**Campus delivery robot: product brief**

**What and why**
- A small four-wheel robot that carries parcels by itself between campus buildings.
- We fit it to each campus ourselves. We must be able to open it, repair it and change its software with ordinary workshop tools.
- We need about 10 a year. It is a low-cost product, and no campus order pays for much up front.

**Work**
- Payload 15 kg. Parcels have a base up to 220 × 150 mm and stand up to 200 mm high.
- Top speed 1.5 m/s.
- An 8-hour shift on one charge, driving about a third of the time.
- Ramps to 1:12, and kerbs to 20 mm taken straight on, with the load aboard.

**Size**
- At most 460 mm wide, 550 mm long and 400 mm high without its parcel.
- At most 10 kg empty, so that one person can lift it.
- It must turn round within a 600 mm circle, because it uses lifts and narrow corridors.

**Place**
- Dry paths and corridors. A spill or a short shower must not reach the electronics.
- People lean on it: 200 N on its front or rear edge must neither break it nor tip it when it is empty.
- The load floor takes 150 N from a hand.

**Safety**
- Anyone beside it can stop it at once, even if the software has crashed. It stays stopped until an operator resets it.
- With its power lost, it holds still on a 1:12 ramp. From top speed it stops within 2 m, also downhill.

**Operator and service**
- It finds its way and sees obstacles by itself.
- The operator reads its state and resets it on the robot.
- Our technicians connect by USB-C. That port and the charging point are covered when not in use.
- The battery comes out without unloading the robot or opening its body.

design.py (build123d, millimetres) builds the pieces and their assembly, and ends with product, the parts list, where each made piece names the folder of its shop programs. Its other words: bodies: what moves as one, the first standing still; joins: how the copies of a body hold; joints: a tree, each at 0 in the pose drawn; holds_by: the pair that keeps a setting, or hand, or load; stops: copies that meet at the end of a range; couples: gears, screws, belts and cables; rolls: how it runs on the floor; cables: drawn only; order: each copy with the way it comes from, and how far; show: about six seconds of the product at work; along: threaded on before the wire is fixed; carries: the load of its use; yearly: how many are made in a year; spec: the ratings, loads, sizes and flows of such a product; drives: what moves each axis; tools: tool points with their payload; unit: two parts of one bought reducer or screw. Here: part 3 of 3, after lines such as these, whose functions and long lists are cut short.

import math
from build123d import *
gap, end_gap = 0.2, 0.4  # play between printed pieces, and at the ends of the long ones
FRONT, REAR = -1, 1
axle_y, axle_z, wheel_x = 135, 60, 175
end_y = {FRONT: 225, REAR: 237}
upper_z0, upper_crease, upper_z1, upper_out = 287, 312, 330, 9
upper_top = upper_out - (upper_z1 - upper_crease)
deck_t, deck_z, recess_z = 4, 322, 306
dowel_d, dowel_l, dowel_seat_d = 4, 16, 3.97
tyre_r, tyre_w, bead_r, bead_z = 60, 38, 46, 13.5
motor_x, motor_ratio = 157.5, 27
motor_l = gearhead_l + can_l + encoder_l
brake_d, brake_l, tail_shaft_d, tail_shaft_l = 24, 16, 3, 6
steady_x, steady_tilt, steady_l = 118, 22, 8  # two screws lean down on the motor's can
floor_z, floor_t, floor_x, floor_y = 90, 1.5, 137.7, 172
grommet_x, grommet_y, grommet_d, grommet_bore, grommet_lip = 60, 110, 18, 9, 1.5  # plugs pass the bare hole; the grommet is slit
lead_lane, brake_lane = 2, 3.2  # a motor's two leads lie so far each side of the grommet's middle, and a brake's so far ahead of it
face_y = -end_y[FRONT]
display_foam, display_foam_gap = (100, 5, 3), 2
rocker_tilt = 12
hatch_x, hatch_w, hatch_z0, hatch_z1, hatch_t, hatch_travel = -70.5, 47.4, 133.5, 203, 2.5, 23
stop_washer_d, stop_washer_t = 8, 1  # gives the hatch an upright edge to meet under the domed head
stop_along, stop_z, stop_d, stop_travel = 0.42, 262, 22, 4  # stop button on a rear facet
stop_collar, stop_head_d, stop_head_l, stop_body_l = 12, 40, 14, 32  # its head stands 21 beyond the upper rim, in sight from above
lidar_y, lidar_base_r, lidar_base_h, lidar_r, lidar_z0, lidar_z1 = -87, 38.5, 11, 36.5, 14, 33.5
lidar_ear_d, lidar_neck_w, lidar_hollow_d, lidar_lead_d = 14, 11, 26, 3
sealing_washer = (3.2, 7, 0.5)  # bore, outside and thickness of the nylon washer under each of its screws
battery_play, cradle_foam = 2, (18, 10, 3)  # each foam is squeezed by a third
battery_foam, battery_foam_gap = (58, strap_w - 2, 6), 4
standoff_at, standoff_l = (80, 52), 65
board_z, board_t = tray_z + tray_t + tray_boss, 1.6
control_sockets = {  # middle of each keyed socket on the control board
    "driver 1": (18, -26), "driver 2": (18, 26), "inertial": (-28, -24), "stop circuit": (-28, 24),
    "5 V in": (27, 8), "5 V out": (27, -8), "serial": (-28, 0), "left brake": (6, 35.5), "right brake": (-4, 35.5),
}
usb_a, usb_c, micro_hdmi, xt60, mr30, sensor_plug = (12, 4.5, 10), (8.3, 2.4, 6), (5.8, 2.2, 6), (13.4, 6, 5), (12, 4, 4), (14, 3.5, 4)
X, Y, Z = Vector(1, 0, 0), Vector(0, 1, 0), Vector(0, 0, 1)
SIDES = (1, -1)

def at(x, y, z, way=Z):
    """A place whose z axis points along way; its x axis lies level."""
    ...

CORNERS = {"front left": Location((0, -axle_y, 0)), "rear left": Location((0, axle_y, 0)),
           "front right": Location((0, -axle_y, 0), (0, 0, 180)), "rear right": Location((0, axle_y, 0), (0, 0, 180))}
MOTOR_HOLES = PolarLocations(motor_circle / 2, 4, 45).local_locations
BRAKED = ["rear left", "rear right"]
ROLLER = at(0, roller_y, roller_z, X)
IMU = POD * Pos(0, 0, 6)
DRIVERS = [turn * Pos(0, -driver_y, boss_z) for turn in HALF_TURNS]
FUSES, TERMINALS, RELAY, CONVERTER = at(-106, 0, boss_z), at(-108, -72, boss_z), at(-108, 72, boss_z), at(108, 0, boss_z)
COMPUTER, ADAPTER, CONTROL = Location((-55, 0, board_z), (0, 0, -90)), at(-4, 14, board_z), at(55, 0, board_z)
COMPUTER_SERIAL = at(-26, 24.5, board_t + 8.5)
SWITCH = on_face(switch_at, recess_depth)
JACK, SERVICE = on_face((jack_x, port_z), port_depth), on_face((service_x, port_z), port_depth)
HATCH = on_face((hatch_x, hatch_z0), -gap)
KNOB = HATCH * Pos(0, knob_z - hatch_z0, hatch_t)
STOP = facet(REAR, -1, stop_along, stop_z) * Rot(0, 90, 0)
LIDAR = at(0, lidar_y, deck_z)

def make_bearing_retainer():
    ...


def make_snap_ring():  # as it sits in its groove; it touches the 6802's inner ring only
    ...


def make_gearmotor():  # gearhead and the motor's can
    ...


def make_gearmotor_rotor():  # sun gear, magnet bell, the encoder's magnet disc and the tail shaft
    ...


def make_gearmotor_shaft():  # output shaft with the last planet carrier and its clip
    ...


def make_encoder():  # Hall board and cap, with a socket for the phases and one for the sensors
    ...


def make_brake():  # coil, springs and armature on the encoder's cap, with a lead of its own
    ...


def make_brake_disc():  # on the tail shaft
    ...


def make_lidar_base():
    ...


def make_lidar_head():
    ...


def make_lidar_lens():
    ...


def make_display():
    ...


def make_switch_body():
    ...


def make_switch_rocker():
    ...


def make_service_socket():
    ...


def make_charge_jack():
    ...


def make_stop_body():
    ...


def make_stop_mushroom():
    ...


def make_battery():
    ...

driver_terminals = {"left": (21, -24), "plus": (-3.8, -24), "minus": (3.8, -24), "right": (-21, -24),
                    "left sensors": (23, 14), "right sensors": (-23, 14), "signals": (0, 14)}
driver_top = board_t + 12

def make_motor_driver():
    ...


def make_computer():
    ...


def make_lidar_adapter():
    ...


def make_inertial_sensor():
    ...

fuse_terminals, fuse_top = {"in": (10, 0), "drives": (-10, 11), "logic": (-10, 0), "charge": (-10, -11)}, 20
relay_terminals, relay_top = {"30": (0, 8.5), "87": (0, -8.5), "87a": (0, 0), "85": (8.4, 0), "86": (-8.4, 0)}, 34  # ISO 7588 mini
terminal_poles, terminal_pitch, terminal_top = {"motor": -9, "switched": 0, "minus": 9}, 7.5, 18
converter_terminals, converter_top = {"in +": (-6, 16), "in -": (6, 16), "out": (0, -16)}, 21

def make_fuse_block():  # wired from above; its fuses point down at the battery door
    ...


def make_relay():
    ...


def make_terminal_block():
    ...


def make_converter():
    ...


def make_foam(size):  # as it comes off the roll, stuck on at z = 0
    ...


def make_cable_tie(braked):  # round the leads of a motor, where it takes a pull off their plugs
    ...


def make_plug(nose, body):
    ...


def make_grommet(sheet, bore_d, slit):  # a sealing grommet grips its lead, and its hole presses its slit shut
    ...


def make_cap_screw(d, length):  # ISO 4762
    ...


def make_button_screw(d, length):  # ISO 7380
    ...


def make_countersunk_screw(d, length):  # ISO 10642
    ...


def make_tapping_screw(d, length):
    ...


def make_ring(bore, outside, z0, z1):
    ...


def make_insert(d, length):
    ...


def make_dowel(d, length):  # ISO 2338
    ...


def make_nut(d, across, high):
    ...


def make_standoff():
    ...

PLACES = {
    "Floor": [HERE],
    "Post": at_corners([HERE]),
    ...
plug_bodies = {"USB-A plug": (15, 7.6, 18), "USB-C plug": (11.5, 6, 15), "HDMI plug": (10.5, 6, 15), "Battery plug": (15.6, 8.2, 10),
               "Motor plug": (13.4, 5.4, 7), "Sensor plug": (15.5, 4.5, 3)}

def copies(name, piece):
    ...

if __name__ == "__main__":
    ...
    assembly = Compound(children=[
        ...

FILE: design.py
        *copies("Snap ring", make_snap_ring()),  # Snap ring
        *copies("Bearing retainer", make_bearing_retainer()),  # Bearing retainer
        *copies("Gearmotor", make_gearmotor()),  # Gearmotor
        *copies("Gearmotor rotor", make_gearmotor_rotor()),  # Gearmotor rotor
        *copies("Gearmotor shaft", make_gearmotor_shaft()),  # Gearmotor shaft
        *copies("Encoder", make_encoder()),  # Encoder
        *copies("Brake", make_brake()),  # Brake
        *copies("Brake disc", make_brake_disc()),  # Brake disc
        *copies("Motor plug", make_plug(mr30, plug_bodies["Motor plug"])),  # Motor plug
        *copies("Sensor plug", make_plug(sensor_plug, plug_bodies["Sensor plug"])),  # Sensor plug
        *copies("Lidar base", make_lidar_base()),  # Lidar base
        *copies("Lidar head", make_lidar_head()),  # Lidar head
        *copies("Lidar lens", make_lidar_lens()),  # Lidar lens
        *copies("Display", make_display()),  # Display
        *copies("Switch body", make_switch_body()),  # Switch body
        *copies("Switch rocker", make_switch_rocker()),  # Switch rocker
        *copies("Charge jack", make_charge_jack()),  # Charge jack
        *copies("Jack nut", make_nut(8, 13, 4)),  # Jack nut
        *copies("Service socket", make_service_socket()),  # Service socket
        *copies("Stop body", make_stop_body()),  # Stop body
        *copies("Stop mushroom", make_stop_mushroom()),  # Stop mushroom
        *copies("Stop nut", make_nut(stop_d, 27, 4)),  # Stop nut
        *copies("Battery", make_battery()),  # Battery
        *copies("Battery plug", make_plug(xt60, plug_bodies["Battery plug"])),  # Battery plug
        *copies("Motor driver", make_motor_driver()),  # Motor driver
        *copies("Fuse block", make_fuse_block()),  # Fuse block
        *copies("Relay", make_relay()),  # Relay
        *copies("Terminal block", make_terminal_block()),  # Terminal block
        *copies("Converter", make_converter()),  # Converter
        *copies("Computer", make_computer()),  # Computer
        *copies("Lidar adapter", make_lidar_adapter()),  # Lidar adapter
        *copies("Inertial sensor", make_inertial_sensor()),  # Inertial sensor
        *copies("USB-A plug", make_plug(usb_a, plug_bodies["USB-A plug"])),  # USB-A plug
        *copies("USB-C plug", make_plug(usb_c, plug_bodies["USB-C plug"])),  # USB-C plug
        *copies("HDMI plug", make_plug(micro_hdmi, plug_bodies["HDMI plug"])),  # HDMI plug
        *copies("Grommet", make_grommet(floor_t, grommet_bore, gap)),  # Grommet
        *copies("Deck grommet", make_grommet(deck_t, lidar_lead_d, 0)),  # Deck grommet

        *copies("Cable tie", make_cable_tie(False)),  # Cable tie
        *copies("Rear cable tie", make_cable_tie(True)),  # Rear cable tie
        *copies("Display foam", make_foam(display_foam)),  # Display foam
        *copies("Battery foam", make_foam(battery_foam)),  # Battery foam
        *copies("Cradle foam", make_foam(cradle_foam)),  # Cradle foam
        *copies("Standoff", make_standoff()),  # Standoff
        *copies("Post screw", make_cap_screw(5, 20)),  # Post screw
        *copies("Rail screw", make_button_screw(5, 30)),  # Rail screw
        *copies("Crossbar screw", make_button_screw(5, 25)),  # Crossbar screw
        *copies("Crossbar insert", make_insert(5, 6)),  # Crossbar insert
        *copies("Foot screw", make_button_screw(4, 12)),  # Foot screw
        *copies("Post insert", make_insert(4, 8)),  # Post insert
        *copies("Ledge screw", make_button_screw(4, 10)),  # Ledge screw
        *copies("Ledge insert", make_insert(4, 8)),  # Ledge insert
        *copies("Strut screw", make_cap_screw(4, 12)),  # Strut screw
        *copies("Strut insert", make_insert(4, 8)),  # Strut insert
        *copies("Bracket screw", make_cap_screw(4, 50)),  # Bracket screw
        *copies("Bracket dowel", make_dowel(dowel_d, dowel_l)),  # Bracket dowel
        *copies("Cap screw", make_button_screw(4, 10)),  # Cap screw
        *copies("Cap middle screw", make_button_screw(3, 8)),  # Cap middle screw
        *copies("Cap insert", make_insert(3, 6)),  # Cap insert
        *copies("Parcel screw", make_button_screw(3, 8)),  # Parcel screw
        *copies("Parcel insert", make_insert(3, 4)),  # Parcel insert
        *copies("Housing screw", make_cap_screw(4, 16)),  # Housing screw
        *copies("Housing insert", make_insert(4, 8)),  # Housing insert
        *copies("Motor screw", make_button_screw(3, 16)),  # Motor screw
        *copies("Steady screw", make_button_screw(3, steady_l)),  # Steady screw
        *copies("Steady insert", make_insert(3, 4)),  # Steady insert
        *copies("Wheel screw", make_cap_screw(3, 16)),  # Wheel screw
        *copies("Rim screw", make_tapping_screw(2.9, 13)),  # Rim screw
        *copies("Pod screw", make_tapping_screw(2.9, 16)),  # Pod screw
        *copies("Shell screw", make_cap_screw(3, 12)),  # Shell screw
        *copies("Shell insert", make_insert(3, 6)),  # Shell insert
        *copies("Display screw", make_button_screw(3, 8)),  # Display screw
        *copies("Display insert", make_insert(3, 6)),  # Display insert
        *copies("Knob screw", make_countersunk_screw(3, 6)),  # Knob screw
        *copies("Knob insert", make_insert(3, 4)),  # Knob insert
        *copies("Hatch stop", make_button_screw(4, 6)),  # Hatch stop
        *copies("Stop washer", make_ring(4.1, stop_washer_d, 0, stop_washer_t)),  # Stop washer
        *copies("Hatch stop insert", make_insert(4, 6)),  # Hatch stop insert
        *copies("Lidar screw", make_button_screw(3, 16)),  # Lidar screw
        *copies("Sealing washer", make_ring(*sealing_washer[:2], 0, sealing_washer[2])),  # Sealing washer
        *copies("Lidar insert", make_insert(3, 6)),  # Lidar insert
        *copies("Mount screw", make_button_screw(5, 25)),  # Mount screw
        *copies("Mount insert", make_insert(5, 6)),  # Mount insert
        *copies("Deck screw", make_button_screw(3, 8)),  # Deck screw
        *copies("Deck insert", make_insert(3, 4)),  # Deck insert
        *copies("Rear rim screw", make_button_screw(3, 20)),  # Rear rim screw
        *copies("Rear rim insert", make_insert(3, 4)),  # Rear rim insert
        *copies("Door screw", make_button_screw(4, 10)),  # Door screw
        *copies("Door insert", make_insert(4, 8)),  # Door insert
        *copies("Strap screw", make_button_screw(4, 12)),  # Strap screw
        *copies("Floor insert", make_insert(4, 8)),  # Floor insert
        *copies("Tray screw", make_button_screw(4, 8)),  # Tray screw
        *copies("Driver screw", make_tapping_screw(2.9, 9.5)),  # Driver screw
        *copies("Power screw", make_tapping_screw(2.9, 9.5)),  # Power screw
        *copies("Control screw", make_tapping_screw(2.9, 9.5)),  # Control screw
        *copies("Board screw", make_tapping_screw(2.2, 6.5)),  # Board screw
        *copies("Sensor screw", make_tapping_screw(2.2, 6.5)),  # Sensor screw
    ])

# ---------------------------------------------------------------- product

WHITE, GREY, BLACK, WHEEL_GREY = "#f4f4f8 plastic", "#8f929d plastic", "#18181a plastic", "#aaacb5 plastic"
GEARMOTOR = ("36 mm brushless motor 12 V, 20 A for 3 s, with heavy-duty planetary gearbox 27:1, Hall encoder and thermistor, 290 rpm free, "
             "1.5 N m rated, 8 N m at most; the rear two with spring brake 0.035 N m, 2.5 W")
LIDAR_UNIT = "360 degree triangulating lidar 5 V 2.5 W with its own motor"
ROCKER = "snap-in rocker switch 26 x 19, 10 A"
STOP_BUTTON = "latching stop button 22 mm with 40 mm head, 3 A, normally closed, with its nut"


def made(name, finish, material="PETG"):
    return {name: {"folder": name.lower().replace(" ", "_"), "material": material, "finish": finish}}


def unit(name, finish, grams, material, **more):
    return {"bought": name, "finish": finish, "grams": grams, "material": material, **more}


def thread(male, d, pitch, start, end):
    return {"male": male, "d": d, "pitch": pitch, "from": list(start), "to": list(end)}


STANDARD = {
    "Bearing inner ring": "BEARING 608", "Bearing outer ring": "BEARING 608", "Inboard inner ring": "BEARING 6802", "Inboard outer ring": "BEARING 6802",
    "Charge jack": "JACK 5.5x2.1", "Jack nut": "ISO4035 M8x1", "Bracket dowel": "ISO2338 4x16",
    "Post screw": "ISO4762 M5x20", "Rail screw": "ISO7380 M5x30", "Crossbar screw": "ISO7380 M5x25", "Mount screw": "ISO7380 M5x25",
    "Foot screw": "ISO7380 M4x12", "Bracket screw": "ISO4762 M4x50", "Cap screw": "ISO7380 M4x10", "Housing screw": "ISO4762 M4x16",
    "Hatch stop": "ISO7380 M4x6", "Strap screw": "ISO7380 M4x12", "Tray screw": "ISO7380 M4x8", "Door screw": "ISO7380 M4x10",
    "Cap middle screw": "ISO7380 M3x8", "Motor screw": "ISO7380 M3x16", "Steady screw": "ISO7380 M3x8", "Wheel screw": "ISO4762 M3x16",
    "Shell screw": "ISO4762 M3x12", "Display screw": "ISO7380 M3x8", "Knob screw": "ISO10642 M3x6", "Lidar screw": "ISO7380 M3x16",
    "Parcel screw": "ISO7380 M3x8", "Parcel insert": "INSERT M3x4",
    "Deck screw": "ISO7380 M3x8", "Rear rim screw": "ISO7380 M3x20", "Ledge screw": "ISO7380 M4x10", "Strut screw": "ISO4762 M4x12",
    "Roller pin": "ISO2338 5x20", "Sealing washer": "NYLON M3",
    "Rim screw": "TAPPING 2.9x13", "Pod screw": "TAPPING 2.9x16", "Driver screw": "TAPPING 2.9x9.5", "Power screw": "TAPPING 2.9x9.5",
    "Control screw": "TAPPING 2.9x9.5", "Board screw": "TAPPING 2.2x6.5", "Sensor screw": "TAPPING 2.2x6.5",
    "Crossbar insert": "INSERT M5x6", "Post insert": "INSERT M4x8", "Housing insert": "INSERT M4x8", "Floor insert": "INSERT M4x8",
    "Hatch stop insert": "INSERT M4x6", "Cap insert": "INSERT M3x6", "Shell insert": "INSERT M3x6", "Display insert": "INSERT M3x6",
    "Lidar insert": "INSERT M3x6", "Rear rim insert": "INSERT M3x4", "Steady insert": "INSERT M3x4", "Knob insert": "INSERT M3x4",
    "Deck insert": "INSERT M3x4", "Door insert": "INSERT M4x8", "Mount insert": "INSERT M5x6", "Ledge insert": "INSERT M4x8", "Strut insert": "INSERT M4x8",
}
SHAKEN = ["Door screw", "Wheel screw", "Motor screw", "Steady screw", "Housing screw", "Bracket screw", "Foot screw", "Post screw", "Rail screw",
          "Crossbar screw", "Mount screw", "Knob screw", "Ledge screw", "Strut screw"]
STANDARD |= {name: f"{STANDARD[name]} with locking patch" for name in SHAKEN}
BRIGHT = ["Hatch stop", "Steady screw", "Cap screw", "Rear rim screw", "Lidar screw"]
PRINTED = {
    BLACK: ["Post", "Front cap", "Rear left cap", "Rear right cap", "Bracket", "Sensor pod", "Lidar mount",
            "Display clamp", "Battery strap", "Battery door", "Tray", "Tail strut"],
    GREY: ["Lower side rim", "Lower front rim", "Lower rear rim", "Upper left rim", "Upper right rim", "Upper front rim", "Upper rear rim"],
    WHITE: ["Front shell", "Rear shell", "Hatch"],
    WHEEL_GREY: ["Outer wheel half", "Inner wheel half"],
    "#f6cf0a plastic": ["Knob"],
}
PIECES = {
    **{name: entry for finish, names in PRINTED.items() for piece in names for name, entry in made(piece, finish).items()},
    **made("Floor", BLACK, "PA12"), **made("Motor housing", BLACK, "ASA"), **made("Side panel", WHITE, "ABS"), **made("Deck", WHITE, "ABS"),
    **made("Crossbar", "aluminium", "aluminium 6063-T6"), **made("Deck rail", "aluminium", "aluminium 6063-T6"),
    **made("Hub", "aluminium", "aluminium 6061-T6"), **made("Control board", "green plastic", "FR4"),
    **made("Deck ledge", "aluminium", "aluminium 5052-H32"), **made("Bearing retainer", "aluminium", "aluminium 5052-H32"),
    **made("Parcel wall", "aluminium", "aluminium 5052-H32"), **made("Tail roller", "aluminium", "aluminium 6061-T6"),
    **made("Lidar gasket", "black rubber", "foam"),
    **{name: {"bought": standard, **({"finish": "zinc steel"} if name in BRIGHT else {})} for name, standard in STANDARD.items()},
    "Stub axle": unit("hardened and ground pin 8 g6 x 16", "steel", 6.3, "bearing steel 100Cr6"),
    "Snap ring": unit("snap ring for shafts DIN 9925 SW 15", "blackened steel", 0.7, "spring steel", flexible=True),
    "Stop washer": unit("shim washer DIN 988 4 x 8 x 1", "zinc steel", 0.3, "steel"),
    "Display foam": unit("self-adhesive foam tape 5 x 3", "black rubber", 0.2, "foam"),
    "Battery foam": unit("self-adhesive foam tape 16 x 6", "black rubber", 0.7, "foam"),
    "Cradle foam": unit("self-adhesive foam tape 10 x 3", "black rubber", 0.1, "foam"),
    **{name: unit("cable tie 2.5 wide", BLACK, 0.2, "PA6") for name in ("Cable tie", "Rear cable tie")},
    "Deck seal": unit("self-adhesive closed-cell foam tape 3 x 2", "black rubber", 1.2, "foam"),
    "Tyre": unit("foam-filled road tyre 120 x 38", "black rubber", 105, "rubber NR"),
    "Gearmotor": unit(GEARMOTOR, "blackened steel", 172, "steel",
                      threads=[thread(False, 3, 0.5, p.position, p.position - 6 * Z) for p in MOTOR_HOLES]),
    "Gearmotor rotor": unit(GEARMOTOR, "blackened steel", 38, "steel"),
    "Gearmotor shaft": unit(GEARMOTOR, "steel", 35, "steel"),
    "Encoder": unit(GEARMOTOR, BLACK, 6, "PA6"),
    "Brake": unit(GEARMOTOR, "blackened steel", 38, "steel"), "Brake disc": unit(GEARMOTOR, "steel", 3, "steel"),
    "Lidar base": unit(LIDAR_UNIT, BLACK, 115, "ABS"),
    "Lidar head": unit(LIDAR_UNIT, "#0d62b5 paint", 58, "ABS"),
    "Lidar lens": unit(LIDAR_UNIT, "#050507 plastic", 1, "PC"),
    "Display": unit("5 inch HDMI touch display 5 V 2 W", "#0c0d10 plastic", 110, "glass"),
    "Switch body": unit(ROCKER, BLACK, 5, "PA6"), "Switch rocker": unit(ROCKER, BLACK, 1, "PA6"),
    "Service socket": unit("snap-in USB-C panel socket", BLACK, 4, "PA6"),
    "Stop body": unit(STOP_BUTTON, "yellow plastic", 22, "PA6", threads=[thread(True, stop_d, 1, (0, 0, 0), (0, 0, -14))]),
    "Stop mushroom": unit(STOP_BUTTON, "red plastic", 10, "PA6"),
    "Stop nut": unit("panel nut M22x1, 27 across flats", BLACK, 2, "PA6", threads=[thread(False, stop_d, 1, (0, 0, 0), (0, 0, 4))]),
    "Battery": unit("lithium-ion battery pack 3S6P 11.1 V 18 Ah 200 Wh with protection board (BMS, 40 A, common port) and thermistor", "#2456a8 plastic", 880, "PVC"),
    "Motor driver": unit("dual brushless motor driver board 8 to 30 V, 20 A a channel, with current limit, ramp, enable and thermistor inputs",
                         "#a32222 plastic", 64, "FR4"),
    "Fuse block": unit("mini blade fuse block, three ways, with one 30 A and two 5 A fuses", BLACK, 34, "PA6"),
    "Relay": unit("relay 40 A, coil 12 V 1.6 W with diode", BLACK, 32, "PA6"),
    "Terminal block": unit("spring terminal block, 3 poles of 7 ways, 32 A", "#e07a1f plastic", 35, "PA6"),
    "Converter": unit("step-down converter 9 to 16 V in, 5 V 5 A out", "aluminium", 50, "aluminium"),
    "Computer": unit("single-board computer Raspberry Pi 4, 5 V 7 W, with heat sink", "#1d7a3c plastic", 52, "FR4"),
    "Lidar adapter": unit("USB serial adapter board for the lidar, 5 V", "#1d7a3c plastic", 5, "FR4"),
    "Inertial sensor": unit("nine-axis inertial sensor board 5 V 15 mA", "#2456a8 plastic", 3, "FR4"),
    "Battery plug": unit("XT60 plug", "yellow plastic", 4, "PA6"), "Motor plug": unit("MR30 keyed three-pole plug, 15 A, 30 A peak, for 16 AWG", BLACK, 1.5, "PA6"),
    "Sensor plug": unit("latching six-pin plug, 2.0 pitch, 2 A", BLACK, 0.5, "PA6"),
    "USB-A plug": unit("USB-A plug", BLACK, 4, "PVC"), "USB-C plug": unit("USB-C plug", BLACK, 2, "PVC"), "HDMI plug": unit("micro HDMI plug", BLACK, 2, "PVC"),
    "Grommet": unit("slit rubber grommet, 9 bore for an 18 hole in 1.5 sheet", "black rubber", 1.6, "rubber"),
    "Deck grommet": unit("split sealing grommet for a 3 mm lead and an 18 hole in 4 sheet", "black rubber", 2.4, "rubber EPDM"),
    "Standoff": unit("hexagon standoff M4 x 65, male and female", "aluminium", 7, "aluminium",
                     threads=[thread(True, 4, 0.7, (0, 0, 0), (0, 0, -7)), thread(False, 4, 0.7, (0, 0, standoff_l), (0, 0, standoff_l - 10))]),
}


def named(name, *numbers):
    """The names of some copies of a piece, or of all."""
    return [f"{name}-{n}" for n in numbers or range(1, len(PLACES[name]) + 1)]


def share(name, k, of=4):
    """The numbers of the copies that belong to corner k."""
    each = len(PLACES[name]) // of
    return range((k - 1) * each + 1, k * each + 1)


def xyz(vector):
    return [round(v, 3) for v in vector]


def axis_of(place):
    return Plane(place).z_dir


def put(names, way, travel):
    return [{"put": names, "from": xyz(way), "travel": travel}]


def fit(name, *numbers, travel=25):
    """Steps that bring screws, inserts and plugs in, each along its own axis."""
    ways = {}
    for n in numbers or range(1, len(PLACES[name]) + 1):
        ways.setdefault(tuple(xyz(axis_of(PLACES[name][n - 1]))), []).append(f"{name}-{n}")
    return [step for way, names in ways.items() for step in put(names, way, travel)]


def group(name, steps, way, travel):
    return [{"group": name, "steps": steps}, *put([f"@{name}"], way, travel)]


def first(name, n=1):
    return [{"put": named(name, n)}]


def joined(name, hosts, how="press"):
    """Joins the copies of a piece to their hosts, in equal shares."""
    return [[copy, host, how] for k, host in enumerate(hosts, 1) for copy in named(name, *share(name, k, len(hosts)))]


CORNER = list(enumerate(CORNERS, 1))
OUTBOARD = {k: Plane(CORNERS[corner]).x_dir for k, corner in CORNER}
TURNING = ["Gearmotor shaft", "Hub", "Stub axle", "Bearing inner ring", "Inboard inner ring", "Snap ring", "Inner wheel half", "Outer wheel half",
           "Tyre", "Wheel screw"]

JOINS = [
    *joined("Crossbar insert", named("Floor")), *joined("Floor insert", named("Floor")), *joined("Grommet", named("Floor"), "snap"),
    *joined("Post insert", named("Post")), *joined("Cap insert", named("Post")), *joined("Bracket dowel", named("Post")),
    *joined("Door insert", named("Floor")), *joined("Mount insert", named("Lidar mount")), *joined("Inboard outer ring", named("Motor housing")),
    *joined("Deck seal", named("Deck"), "glue"), *joined("Deck grommet", named("Deck"), "snap"),
    *joined("Housing insert", named("Motor housing")), *joined("Steady insert", named("Motor housing")),
    *joined("Shell insert", named("Front shell") + named("Rear shell")),
    *joined("Display insert", named("Front shell")), *joined("Hatch stop insert", named("Front shell")), *joined("Knob insert", named("Knob")),
    *joined("Lidar insert", named("Lidar mount")), *joined("Deck insert", named("Upper front rim")), *joined("Rear rim insert", named("Upper rear rim")),
    *joined("Stub axle", named("Hub")), *joined("Bearing outer ring", named("Bracket")),
    *joined("Inboard inner ring", named("Hub")), *joined("Snap ring", named("Hub"), "snap"),
    *joined("Ledge insert", named("Post")), *joined("Strut insert", ["Floor-1", "Lower rear rim-1"]), *joined("Roller pin", named("Tail strut")),
    *joined("Tyre", named("Inner wheel half")), *joined("Tyre", named("Outer wheel half")),
    *joined("Display foam", named("Display clamp"), "glue"), *joined("Battery foam", named("Battery strap"), "glue"),
    *joined("Cradle foam", named("Floor"), "glue"),
    *joined("Parcel insert", named("Rear left cap") + named("Rear right cap")),
    *joined("Switch body", named("Front shell"), "snap"), *joined("Service socket", named("Front shell"), "snap"),
    *joined("Motor plug", named("Encoder")), *joined("Sensor plug", named("Encoder")),
    *joined("Battery plug", named("Battery")), *joined("USB-A plug", named("Computer")),
    *joined("USB-C plug", ["Computer-1", "Lidar adapter-1", "Display-1"]), *joined("HDMI plug", ["Computer-1", "Display-1"]),
]


def post_steps(k):
    post = first("Post", k) + [step for name in ("Post insert", "Cap insert", "Ledge insert", "Bracket dowel") for step in fit(name, *share(name, k))]
    return group(f"post {k}", post, OUTBOARD[k], 40)


def side_steps(n):
    """A side's two posts are screwed to their ledge on the bench."""
    front, rear = 2 * n - 1, 2 * n
    return group(f"side {n}", first("Deck ledge", n) + post_steps(front) + post_steps(rear) + fit("Ledge screw", front, rear), OUTBOARD[front], 40)


def brake_of(k, *names):
    """The named parts of corner k's brake, if it has one."""
    corner = CORNER[k - 1][1]
    return [f"{name}-{BRAKED.index(corner) + 1}" for name in names if corner in BRAKED]


def drive_steps(k):
    """The hub takes its retainer, bearing and snap ring on the bench, and the motor's screws draw it into the housing.
    Once the bracket and the wheel are off, the motor comes out inboard and its housing stays on."""
    mine = lambda name, travel=25: fit(name, *share(name, k), travel=travel)
    motor = [f"{name}-{k}" for name in ("Gearmotor", "Gearmotor rotor", "Gearmotor shaft", "Encoder")] + brake_of(k, "Brake", "Brake disc")
    journal = [step for names in (["Bearing retainer"], ["Inboard inner ring", "Inboard outer ring"], ["Snap ring"])
               for step in put([f"{name}-{k}" for name in names], -OUTBOARD[k], 15)]
    hub = group(f"hub {k}", first("Hub", k) + mine("Stub axle") + journal, OUTBOARD[k], 30)
    drive = (first("Motor housing", k) + mine("Housing insert") + mine("Steady insert") + put(motor, -OUTBOARD[k], 100)
             + hub + mine("Motor screw", 45) + mine("Steady screw"))
    plugs = [{"put": named(name, k), "path": [xyz(-25 * OUTBOARD[k]), xyz(-70 * Z)]} for name in ("Sensor plug", "Motor plug")]
    return group(f"drive {k}", drive, -Z, 60) + mine("Housing screw") + plugs


def wheel_steps(k):
    out = OUTBOARD[k]
    wheel = first("Inner wheel half", k) + put(named("Tyre", k), out, 45) + put(named("Outer wheel half", k), out, 30)
    bracket = first("Bracket", k) + put(named("Bearing inner ring", k) + named("Bearing outer ring", k), -out, 15)
    return (group(f"wheel {k}", wheel, out, 60) + fit("Wheel screw", *share("Wheel screw", k), travel=35)
            + group(f"bracket {k}", bracket, out, 60) + fit("Bracket screw", *share("Bracket screw", k), travel=65))


ORDER = [
    *first("Floor"), *fit("Crossbar insert"), *fit("Floor insert"), *fit("Door insert"), *fit("Strut insert", 1),
    *put(named("Crossbar", 1, 2), Z, 30), *fit("Crossbar screw", travel=35),
    *put(named("Motor driver"), Z, 30), *fit("Driver screw"),
    *put(["Fuse block-1", "Relay-1", "Terminal block-1", "Converter-1"], Z, 30), *fit("Power screw"),
    *[step for n, place in enumerate(PLACES["Cradle foam"], 1) for step in put(named("Cradle foam", n), -axis_of(place), 10)],
    *[step for n in (1, 2) for step in group(f"strap {n}", first("Battery strap", n) + put(named("Battery foam", n), -Z, 10), Z, 60)],
    *fit("Strap screw"), *fit("Standoff"),
    *put(named("Tray"), Z, 20), *fit("Tray screw"),
    *put(["Computer-1", "Lidar adapter-1", "Control board-1"], Z, 20), *fit("Board screw"), *fit("Control screw"),
    *fit("USB-A plug"), *fit("USB-C plug", 1, 2), *fit("HDMI plug", 1),
    *side_steps(1), *fit("Post screw", 1, 3, travel=35),
    *group("upper frame", [*first("Crossbar", 3), *put(named("Deck rail"), Y, 20), *fit("Rail screw", 1, 2, travel=35),
                           *put(named("Crossbar", 4), Y, 20), *fit("Rail screw", 3, 4, travel=35),
                           *group("mount", first("Lidar mount") + fit("Lidar insert") + fit("Mount insert"), Z, 30), *fit("Mount screw", travel=35)], -X, 300),
    *fit("Post screw", 2, 4, travel=35), *side_steps(2), *fit("Post screw", 5, 6, 7, 8, travel=35), *fit("Foot screw"),
    *put(named("Lower front rim") + named("Lower side rim"), -Z, 50), *group("rear tub", first("Lower rear rim") + fit("Strut insert", 2), -Z, 50),
    *fit("Rim screw"),
    *group("strut", first("Tail strut") + put(named("Tail roller"), -Z, 30) + fit("Roller pin"), -Z, 20), *fit("Strut screw", travel=60),
    *group("pod", first("Sensor pod") + put(named("Inertial sensor"), Z, 15) + fit("Sensor screw"), -Z, 20), *fit("Pod screw"),
    *[step for k, _ in CORNER for step in drive_steps(k) + wheel_steps(k)],
    *fit("Grommet", travel=10), {"put": named("Cable tie") + named("Rear cable tie"), "in_place": "tied"},  # the leads are threaded first
    *group("front", [
        *first("Front shell"), *fit("Shell insert", 1, 2), *fit("Display insert"), *fit("Hatch stop insert"),
        *put(named("Display"), Y, 20), *group("clamp", first("Display clamp") + put(named("Display foam"), -Y, 10), Y, 20),
        *fit("Display screw"), *fit("USB-C plug", 3), *fit("HDMI plug", 2),
        *fit("Charge jack"), *fit("Jack nut"), *fit("Service socket"), *put(["Switch body-1", "Switch rocker-1"], -Y, 30),
        *group("hatch", first("Hatch") + group("knob", first("Knob") + fit("Knob insert"), -Y, 10) + fit("Knob screw"), Z, 80),
        *fit("Stop washer"), *fit("Hatch stop"),
    ], Z, 230),
    *group("rear", first("Rear shell") + fit("Shell insert", 3, 4) + put(["Stop body-1", "Stop mushroom-1"], axis_of(STOP), 50) + fit("Stop nut", travel=45), Z, 230),
    *fit("Shell screw", travel=40), *put(named("Side panel"), Z, 230),
    *group("deck", first("Deck") + put(named("Deck seal"), Z, 30) + fit("Deck grommet")
           + group("nose", first("Upper front rim") + fit("Deck insert"), Z, 50) + fit("Deck screw"), Z, 60),
    *put(named("Lidar gasket"), Z, 20), *put(named("Lidar base") + named("Lidar head") + named("Lidar lens"), Z, 20),
    *fit("Sealing washer"), *fit("Lidar screw"),
    *put(named("Upper left rim") + named("Upper right rim"), Z, 50),
    *group("tail", first("Upper rear rim") + fit("Rear rim insert"), Z, 50), *fit("Rear rim screw", travel=35),
    *put(named("Front cap"), Z, 50), *group("left cap", first("Rear left cap") + fit("Parcel insert", 1, 2), Z, 50),
    *group("right cap", first("Rear right cap") + fit("Parcel insert", 3, 4), Z, 50), *fit("Cap screw"), *fit("Cap middle screw"),
    *put(named("Parcel wall"), Z, 40), *fit("Parcel screw"),
    *put(named("Battery"), -Z, 70), *fit("Battery plug", travel=7), *put(named("Battery door"), -Z, 20), *fit("Door screw"),
]


def lead(d, colour, start, out, via, back, end):
    """A cable that leaves start straight for out, turns at the via points, and runs straight for back into end. Bends are 3.5 d."""
    corners = [start.position, start.position + out * axis_of(start), *map(Vector, via), end.position + back * axis_of(end), end.position]
    corners = [p for p, q in zip(corners, corners[1:]) if (q - p).length > 1] + corners[-1:]
    ways = [(b - a).normalized() for a, b in zip(corners, corners[1:])]
    through = [(corners[0], ways[0])]
    for corner, before, after in zip(corners[1:], ways, ways[1:]):
        tangent = 3.5 * d * math.tan(math.radians(before.get_angle(after)) / 2)
        through += [(corner - tangent * before, before), (corner + tangent * after, after)]
    through.append((corners[-1], ways[-1]))
    return {"d": d, "finish": f"{colour} plastic", "through": [["frame", xyz(point), xyz(way)] for point, way in through]}


def ends(place, spots, z):
    return {name: place * Pos(x, y, z) for name, (x, y) in spots.items()}


def plug_end(name, n, across=0):
    return PLACES[name][n - 1] * Pos(across, 0, plug_bodies[name][2])


def terminal(pole, way):
    return TERMINALS * Pos(terminal_poles[pole], way * terminal_pitch, terminal_top)


def motor_lead(d, colour, k, plug, lane, height, via, back, end):
    """From one of a motor's plugs, under the floor to its grommet and up through it; the two leads of a motor lie side by side."""
    side, toward = OUTBOARD[k].X, math.copysign(1, CORNERS[CORNER[k - 1][1]].position.Y)
    x, y = side * (grommet_x + lane * lead_lane), toward * grommet_y
    return lead(d, colour, plug_end(plug, k), 7, [(x, y, floor_z - 3.5 * d), (x, y, height), *via], back, end)


def brake_lead(n, socket_name):
    """From a brake's end, under the motor's leads to their grommet, and up behind the tray to the control board."""
    x, y = math.copysign(grommet_x, PLACES["Brake"][n - 1].position.X), grommet_y - brake_lane
    via = [(x, y, axle_z + 4), (x, y, 112), (x, 72, 150), (x, 72, board_z + 50)]
    return lead(2, "orange", PLACES["Brake"][n - 1] * at(0, 0, -motor_l - brake_l, -Z), 8, via, 48, SOCKET[socket_name])


FUSE, COIL, BUCK = ends(FUSES, fuse_terminals, fuse_top), ends(RELAY, relay_terminals, relay_top), ends(CONVERTER, converter_terminals, converter_top)
FRONT_DRIVER, REAR_DRIVER = (ends(place, driver_terminals, driver_top) for place in DRIVERS)
MOTOR_CHANNELS = [(FRONT_DRIVER, "left"), (REAR_DRIVER, "right"), (FRONT_DRIVER, "right"), (REAR_DRIVER, "left")]  # in the corners' order
SOCKET = ends(CONTROL, control_sockets, board_t)
STOP_PINS = ends(SOCKET["stop circuit"], {"pack": (-1.5, 1.5), "loop": (1.5, 1.5), "coil": (-1.5, -1.5), "jack": (1.5, -1.5)}, 0)
SWITCH_TABS = [SWITCH * at(s * 4, 0, -21, -Z) for s in SIDES]
STOP_TABS = [STOP * at(0, s * 4.5, -stop_body_l - 6, -Z) for s in SIDES]
JACK_TABS = [JACK * at(x, y, -13, -Z) for x, y in ((2, -1), (-2, -1), (0, 2))]

# Rails, all from the 3S pack (11.1 V, 40 A through its protection board, XT60 plug, 12 AWG):
#   drives   11.1 V, 32 A for 3 s at most (the drivers draw 8 A a channel at most): 30 A fuse, relay contact, terminal block, 14 AWG to each driver.
#   switched 11.1 V, 3.5 A: 5 A fuse, rocker switch, terminal block; it feeds the converter and the stop loop.
#   loop     11.1 V, 0.6 A: behind the stop button's contact; it feeds the relay's coil (0.14 A) and both brakes (0.23 A each), and nothing else.
#   logic    5 V, 5 A: converter, control board (inertial sensor), computer (lidar and display by USB).
#   charge   12.6 V, 3 A: jack behind the hatch, its own 5 A fuse, and the pack's plug.
# Each motor has three 16 AWG phases (5.1 A rated, 19 A peak; MR30 plug, 30 A peak) from one 20 A channel of the driver on its axle, and
# six cores to the same driver: 5 V, ground, three Hall signals and the thermistor. Each brake has a pair of its own to the control board.
# A channel holds its current to 19 A, falls back to 5.1 A after 3 s above that, and shuts off when the winding reaches 85 C.
# The control board takes its speeds from the computer over a serial lead. Nine cores to each driver carry speed and direction for
# both wheels, their two tacho signals, enable, ready and ground. The lidar's motor and sensor hang on its adapter.
# The stop button breaks the loop: the relay drops and the springs set both brakes, whatever the firmware does or the coasting motors generate.
# The stop button, or a plug in the charge jack, also clears a latch on the control board. Through a gate, that latch takes away the drivers' enable
# and turns off the transistors of the relay and the brakes, until the operator resets it on the display. The rocker, the microcontroller's
# watchdog and 0.3 s without a command do the same. A driver that is still ready at rest with the relay off tells of a welded contact.
# The stop circuit's plug is a Micro-Fit and the brakes' are JST PH; the signal plugs are JST XH, each with a pin count of its own.
CABLES = [
    lead(3.4, "black", plug_end("Battery plug", 1, -4), 12, [(-84, -4, 140), (-88, -40, 152)], 28, terminal("minus", 2)),  # pack to minus
    lead(3.4, "red", plug_end("Battery plug", 1, 4), 12, [(-84, 4, 126), (-71, 4, 144), (-71, 4, 162)], 38, FUSE["in"]),  # pack to fuses
    lead(3.4, "red", FUSE["drives"], 28, [], 14, COIL["87"]),  # 30 A fuse to relay
    lead(3.4, "red", COIL["30"], 22, [(-127, 40, 164)], 40, terminal("motor", 3)),  # relay to drives' rail
    lead(2.8, "black", terminal("minus", -2), 24, [(-10, -100, 146)], 28, FRONT_DRIVER["minus"]),  # front driver
    lead(2.8, "red", terminal("motor", -3), 34, [], 38, FRONT_DRIVER["plus"]),
    lead(2.8, "black", terminal("minus", 3), 14, [(-64, -30, 136), (-64, 42, 136), (-8, 66, 140)], 26, REAR_DRIVER["minus"]),  # rear driver
    lead(2.8, "red", terminal("motor", 1), 12, [(-136, -40, 134), (-136, 44, 134), (-60, 46, 134)], 36, REAR_DRIVER["plus"]),
    lead(1.8, "red", FUSE["logic"], 46, [(-128, -120, 170)], 14, SWITCH_TABS[1]),  # 5 A fuse to rocker
    lead(1.8, "red", SWITCH_TABS[0], 30, [], 18, terminal("switched", -3)),  # rocker to switched rail
    lead(1.8, "red", terminal("switched", -1), 43, [], 40, BUCK["in +"]),  # converter
    lead(1.8, "black", terminal("minus", 0), 40, [], 37, BUCK["in -"]),
    lead(1.5, "yellow", terminal("switched", 2), 110, [], 10, STOP_TABS[0]),  # stop circuit
    lead(1.5, "yellow", STOP_TABS[1], 10, [], 30, COIL["86"] * Pos(0, 2)),
    lead(1.5, "yellow", COIL["86"] * Pos(0, -2), 72, [], 32, STOP_PINS["loop"]),
    lead(1.5, "black", COIL["85"], 76, [], 36, STOP_PINS["coil"]),  # the relay's output
    lead(1.5, "yellow", terminal("switched", 3), 96, [], 40, STOP_PINS["pack"]),  # pack sensing
    lead(1.5, "grey", JACK_TABS[2], 10, [(-30, -80, 222)], 44, STOP_PINS["jack"]),  # the jack's break contact
    lead(1.8, "red", JACK_TABS[0], 9, [(-134, -100, 144), (-130, -34, 142)], 14, FUSE["charge"]),  # charging
    lead(1.8, "black", JACK_TABS[1], 9, [(-86, -150, 128)], 10, terminal("minus", -3)),
    lead(3.2, "red", BUCK["out"], 72, [], 14, SOCKET["5 V in"]),  # 5 V pair to the control board
    lead(3.2, "black", SOCKET["5 V out"], 26, [(-112, -26, 204)], 20, plug_end("USB-C plug", 1)),  # 5 V pair to the computer
    lead(3.4, "grey", SOCKET["driver 1"], 19, [], 76, FRONT_DRIVER["signals"]),  # the drivers' signals
    lead(3.4, "grey", SOCKET["driver 2"], 19, [], 76, REAR_DRIVER["signals"]),
    lead(3, "black", plug_end("USB-A plug", 3), 13, [], 53, plug_end("USB-C plug", 2)),  # USB to the lidar's adapter
    lead(2.4, "blue", COMPUTER * COMPUTER_SERIAL, 11, [], 20, SOCKET["serial"]),  # serial line to the microcontroller
    lead(3, "black", plug_end("USB-A plug", 1), 13, [], 13, SERVICE * at(0, 0, -14, -Z)),  # USB to the service socket
    lead(3, "black", plug_end("USB-A plug", 2), 13, [], 13, plug_end("USB-C plug", 3)),  # USB to the display
    lead(3.6, "black", plug_end("HDMI plug", 1), 19, [(-116, -54, 188)], 31, plug_end("HDMI plug", 2)),  # HDMI
    lead(2.6, "grey", IMU * Pos(0, -8, board_t + 3), 48, [(18, -70, 190)], 14, SOCKET["inertial"]),  # inertial sensor
    lead(lidar_lead_d, "black", LIDAR * at(0, 0, 2, -Z), 62, [(40, -60, 262), (40, 10, 262)], 77, ADAPTER * Pos(0, 3, board_t + 6)),  # lidar, with slack to lift the deck
    *[motor_lead(4, "black", k, "Motor plug", -1, 134, [], 16, driver[side]) for k, (driver, side) in enumerate(MOTOR_CHANNELS, 1)],
    *[motor_lead(3.2, "grey", k, "Sensor plug", 1, 142, [], 24, driver[f"{side} sensors"]) for k, (driver, side) in enumerate(MOTOR_CHANNELS, 1)],
    brake_lead(1, "left brake"), brake_lead(2, "right brake"),
]

wheel_speed = 1500 / tyre_r * 180 / math.pi  # degrees a second at 1.5 m/s
acceleration = 0.8  # m/s2, speeding up and slowing down: the ramp set in both drivers, which no command exceeds; the controller halves it uphill

product = {
    "name": "Campus delivery robot",
    "yearly": 10,
    "pieces": PIECES,
    "bodies": {
        "frame": named("Floor"),
        **{f"{corner} wheel": [copy for name in TURNING for copy in named(name, *share(name, k))] for k, corner in CORNER},
        **{f"{corner} rotor": named("Gearmotor rotor", k) + brake_of(k, "Brake disc") for k, corner in CORNER},
        "lidar": named("Lidar head") + named("Lidar lens"),
        "hatch": ["Hatch-1", "Knob-1", "Knob insert-1", "Knob screw-1"],
        "rocker": ["Switch rocker-1"],
        "stop button": ["Stop mushroom-1"],
        "tail roller": ["Tail roller-1"],
    },
    "joins": JOINS,
    "joints": [
        *[{"name": f"{corner} {part}", "type": "hinge", "on": "frame", "moves": f"{corner} {part}", "at": xyz(PLACES[piece][k - 1].position), "axis": [1, 0, 0]}
          for part, piece in (("wheel", "Tyre"), ("rotor", "Gearmotor rotor")) for k, corner in CORNER],
        {"name": "lidar", "type": "hinge", "on": "frame", "moves": "lidar", "at": [0, lidar_y, deck_z + lidar_z0], "axis": [0, 0, 1]},
        {"name": "tail roller", "type": "hinge", "on": "frame", "moves": "tail roller", "at": xyz(ROLLER.position), "axis": [1, 0, 0]},
        {"name": "hatch", "type": "slide", "on": "frame", "moves": "hatch", "at": xyz(HATCH.position), "axis": [0, 0, 1], "range": [0, hatch_travel], "holds_by": "hand"},
        {"name": "rocker", "type": "hinge", "on": "frame", "moves": "rocker", "at": xyz(SWITCH.position), "axis": [0, 0, 1], "range": [0, 2 * rocker_tilt],
         "holds_by": ["Switch rocker-1", "Switch body-1"]},
        {"name": "stop button", "type": "slide", "on": "frame", "moves": "stop button", "at": xyz(STOP.position), "axis": xyz(-axis_of(STOP)), "range": [0, stop_travel],
         "holds_by": ["Stop mushroom-1", "Stop body-1"]},
    ],
    "stops": [{"joint": "hatch", "at": 0, "between": ["Hatch-1", "Front shell-1"]}, {"joint": "hatch", "at": hatch_travel, "between": ["Hatch-1", "Stop washer-1"]}],
    "couples": [{"follows": f"{corner} rotor", "drive": f"{corner} wheel", "ratio": motor_ratio, "between": [f"Gearmotor rotor-{k}", f"Gearmotor shaft-{k}"], "unit": True}
                for k, corner in CORNER],
    # With 15 kg aboard (23 kg), a 1:12 ramp takes 0.4 N m a wheel, a turn on the spot 1.45 (2.1 at the rear with the load at the tool point),
    # and a 20 mm kerb 4.5 at the rear, or 5.1 if the rear wheels carry everything.
    # A parcel 200 high lifts the front wheels at 2.4 m/s2 (1.6 up that ramp) at the tool point, and at 1.3 (0.5) against the rear wall, if the parcel wall is out:
    # hence the drivers' ramp, half of it uphill, and 0.5 m/s at most in reverse. Whatever still lifts them, such as a stop in reverse,
    # a kerb or a hand on the rear rim, sets the tail down on its roller, 98 behind the axle and 16 behind the recess's rear wall.
    # Kerbs are taken square, at 0.3 m/s. If the nose rises by more than 8 degrees, the robot stops and calls its operator.
    # The two brakes hold 31 N, against 19 N down that ramp. With the gears' drag they pull with 39 N, and stop it and its rotors
    # from 1.5 m/s in 0.8 m (1.5 m downhill).
    "drives": [
        *[{"joint": f"{corner} wheel", "by": [f"Gearmotor-{k}", f"Gearmotor shaft-{k}"], "rated": 1.5, "peak": 5.5, "speed": round(wheel_speed),
           "acceleration": round(1000 * acceleration / tyre_r * 180 / math.pi), "brake": corner in BRAKED} for k, corner in CORNER],
        {"joint": "lidar", "by": ["Lidar base-1", "Lidar head-1"], "rated": 0.005, "peak": 0.015, "speed": 7 * 360, "brake": False},
    ],
    "rolls": {"along": [0, -1, 0], "wheels": [[f"{corner} wheel", f"Tyre-{k}"] for k, corner in CORNER]},
    "tools": [{"on": "Deck-1", "at": [0, 90, recess_z], "payload_kg": 15}],
    "carries": [{"on": ["Deck-1"], "newtons": 150}],
    "cables": CABLES,
    "order": ORDER,
    "show": [
        {"move": {"rocker": 2 * rocker_tilt}, "seconds": 0.4},
        {"move": {"lidar": 540}, "seconds": 0.8, "steady": True},
        {"move": {"roll": 450, "lidar": 1980}, "seconds": 2.2},
        {"move": {"hatch": hatch_travel, "lidar": 2430}, "seconds": 0.7},
        {"move": {"hatch": 0, "lidar": 2790}, "seconds": 0.5},
        {"move": {"roll": 0, "lidar": 3960}, "seconds": 1.8},
    ],
    # The mean of 22 W is 15 W for the electronics, and 24 W more (5 W of it for the brakes) for the three tenths of the time that it drives loaded.
    # It is for dry paths and corridors, with ramps to 1:12 and kerbs to 20 mm; the deck's seal and drain and the lidar's gasket deal with a spill or a shower.
    "spec": {
        "grams": 8100, "size": [418, 482, 356], "volts": 11.1, "watts": 22, "run_hours": 8, "acceleration_m_s2": acceleration,
        "loads": [  # a hand that leans on the robot, what it then puts on the roller, a kerb, and a pull on the knob
            {"on": "Upper rear rim-1", "newtons": 200, "way": [0, 0, -1], "at": [0, end_y[REAR] + upper_top, upper_z1]},
            {"on": "Upper front rim-1", "newtons": 200, "way": [0, 0, -1], "at": [0, face_y - upper_top, upper_z1]},
            {"on": "Deck-1", "newtons": 150, "way": [0, 0, -1], "at": [90, 175, recess_z]},
            {"on": "Deck-1", "newtons": 150, "way": [0, 0, -1], "at": [-90, 175, recess_z]},
            {"on": "Tail strut-1", "newtons": 170, "way": [0, 0, 1], "at": xyz(ROLLER.position)},
            {"on": "Tyre-2", "newtons": 250, "way": [0, 0, 1], "at": [wheel_x, axle_y, 0]},
            {"on": "Knob-1", "newtons": 50, "way": [0, -1, 0], "at": xyz(KNOB.position)},
        ],
    },
}
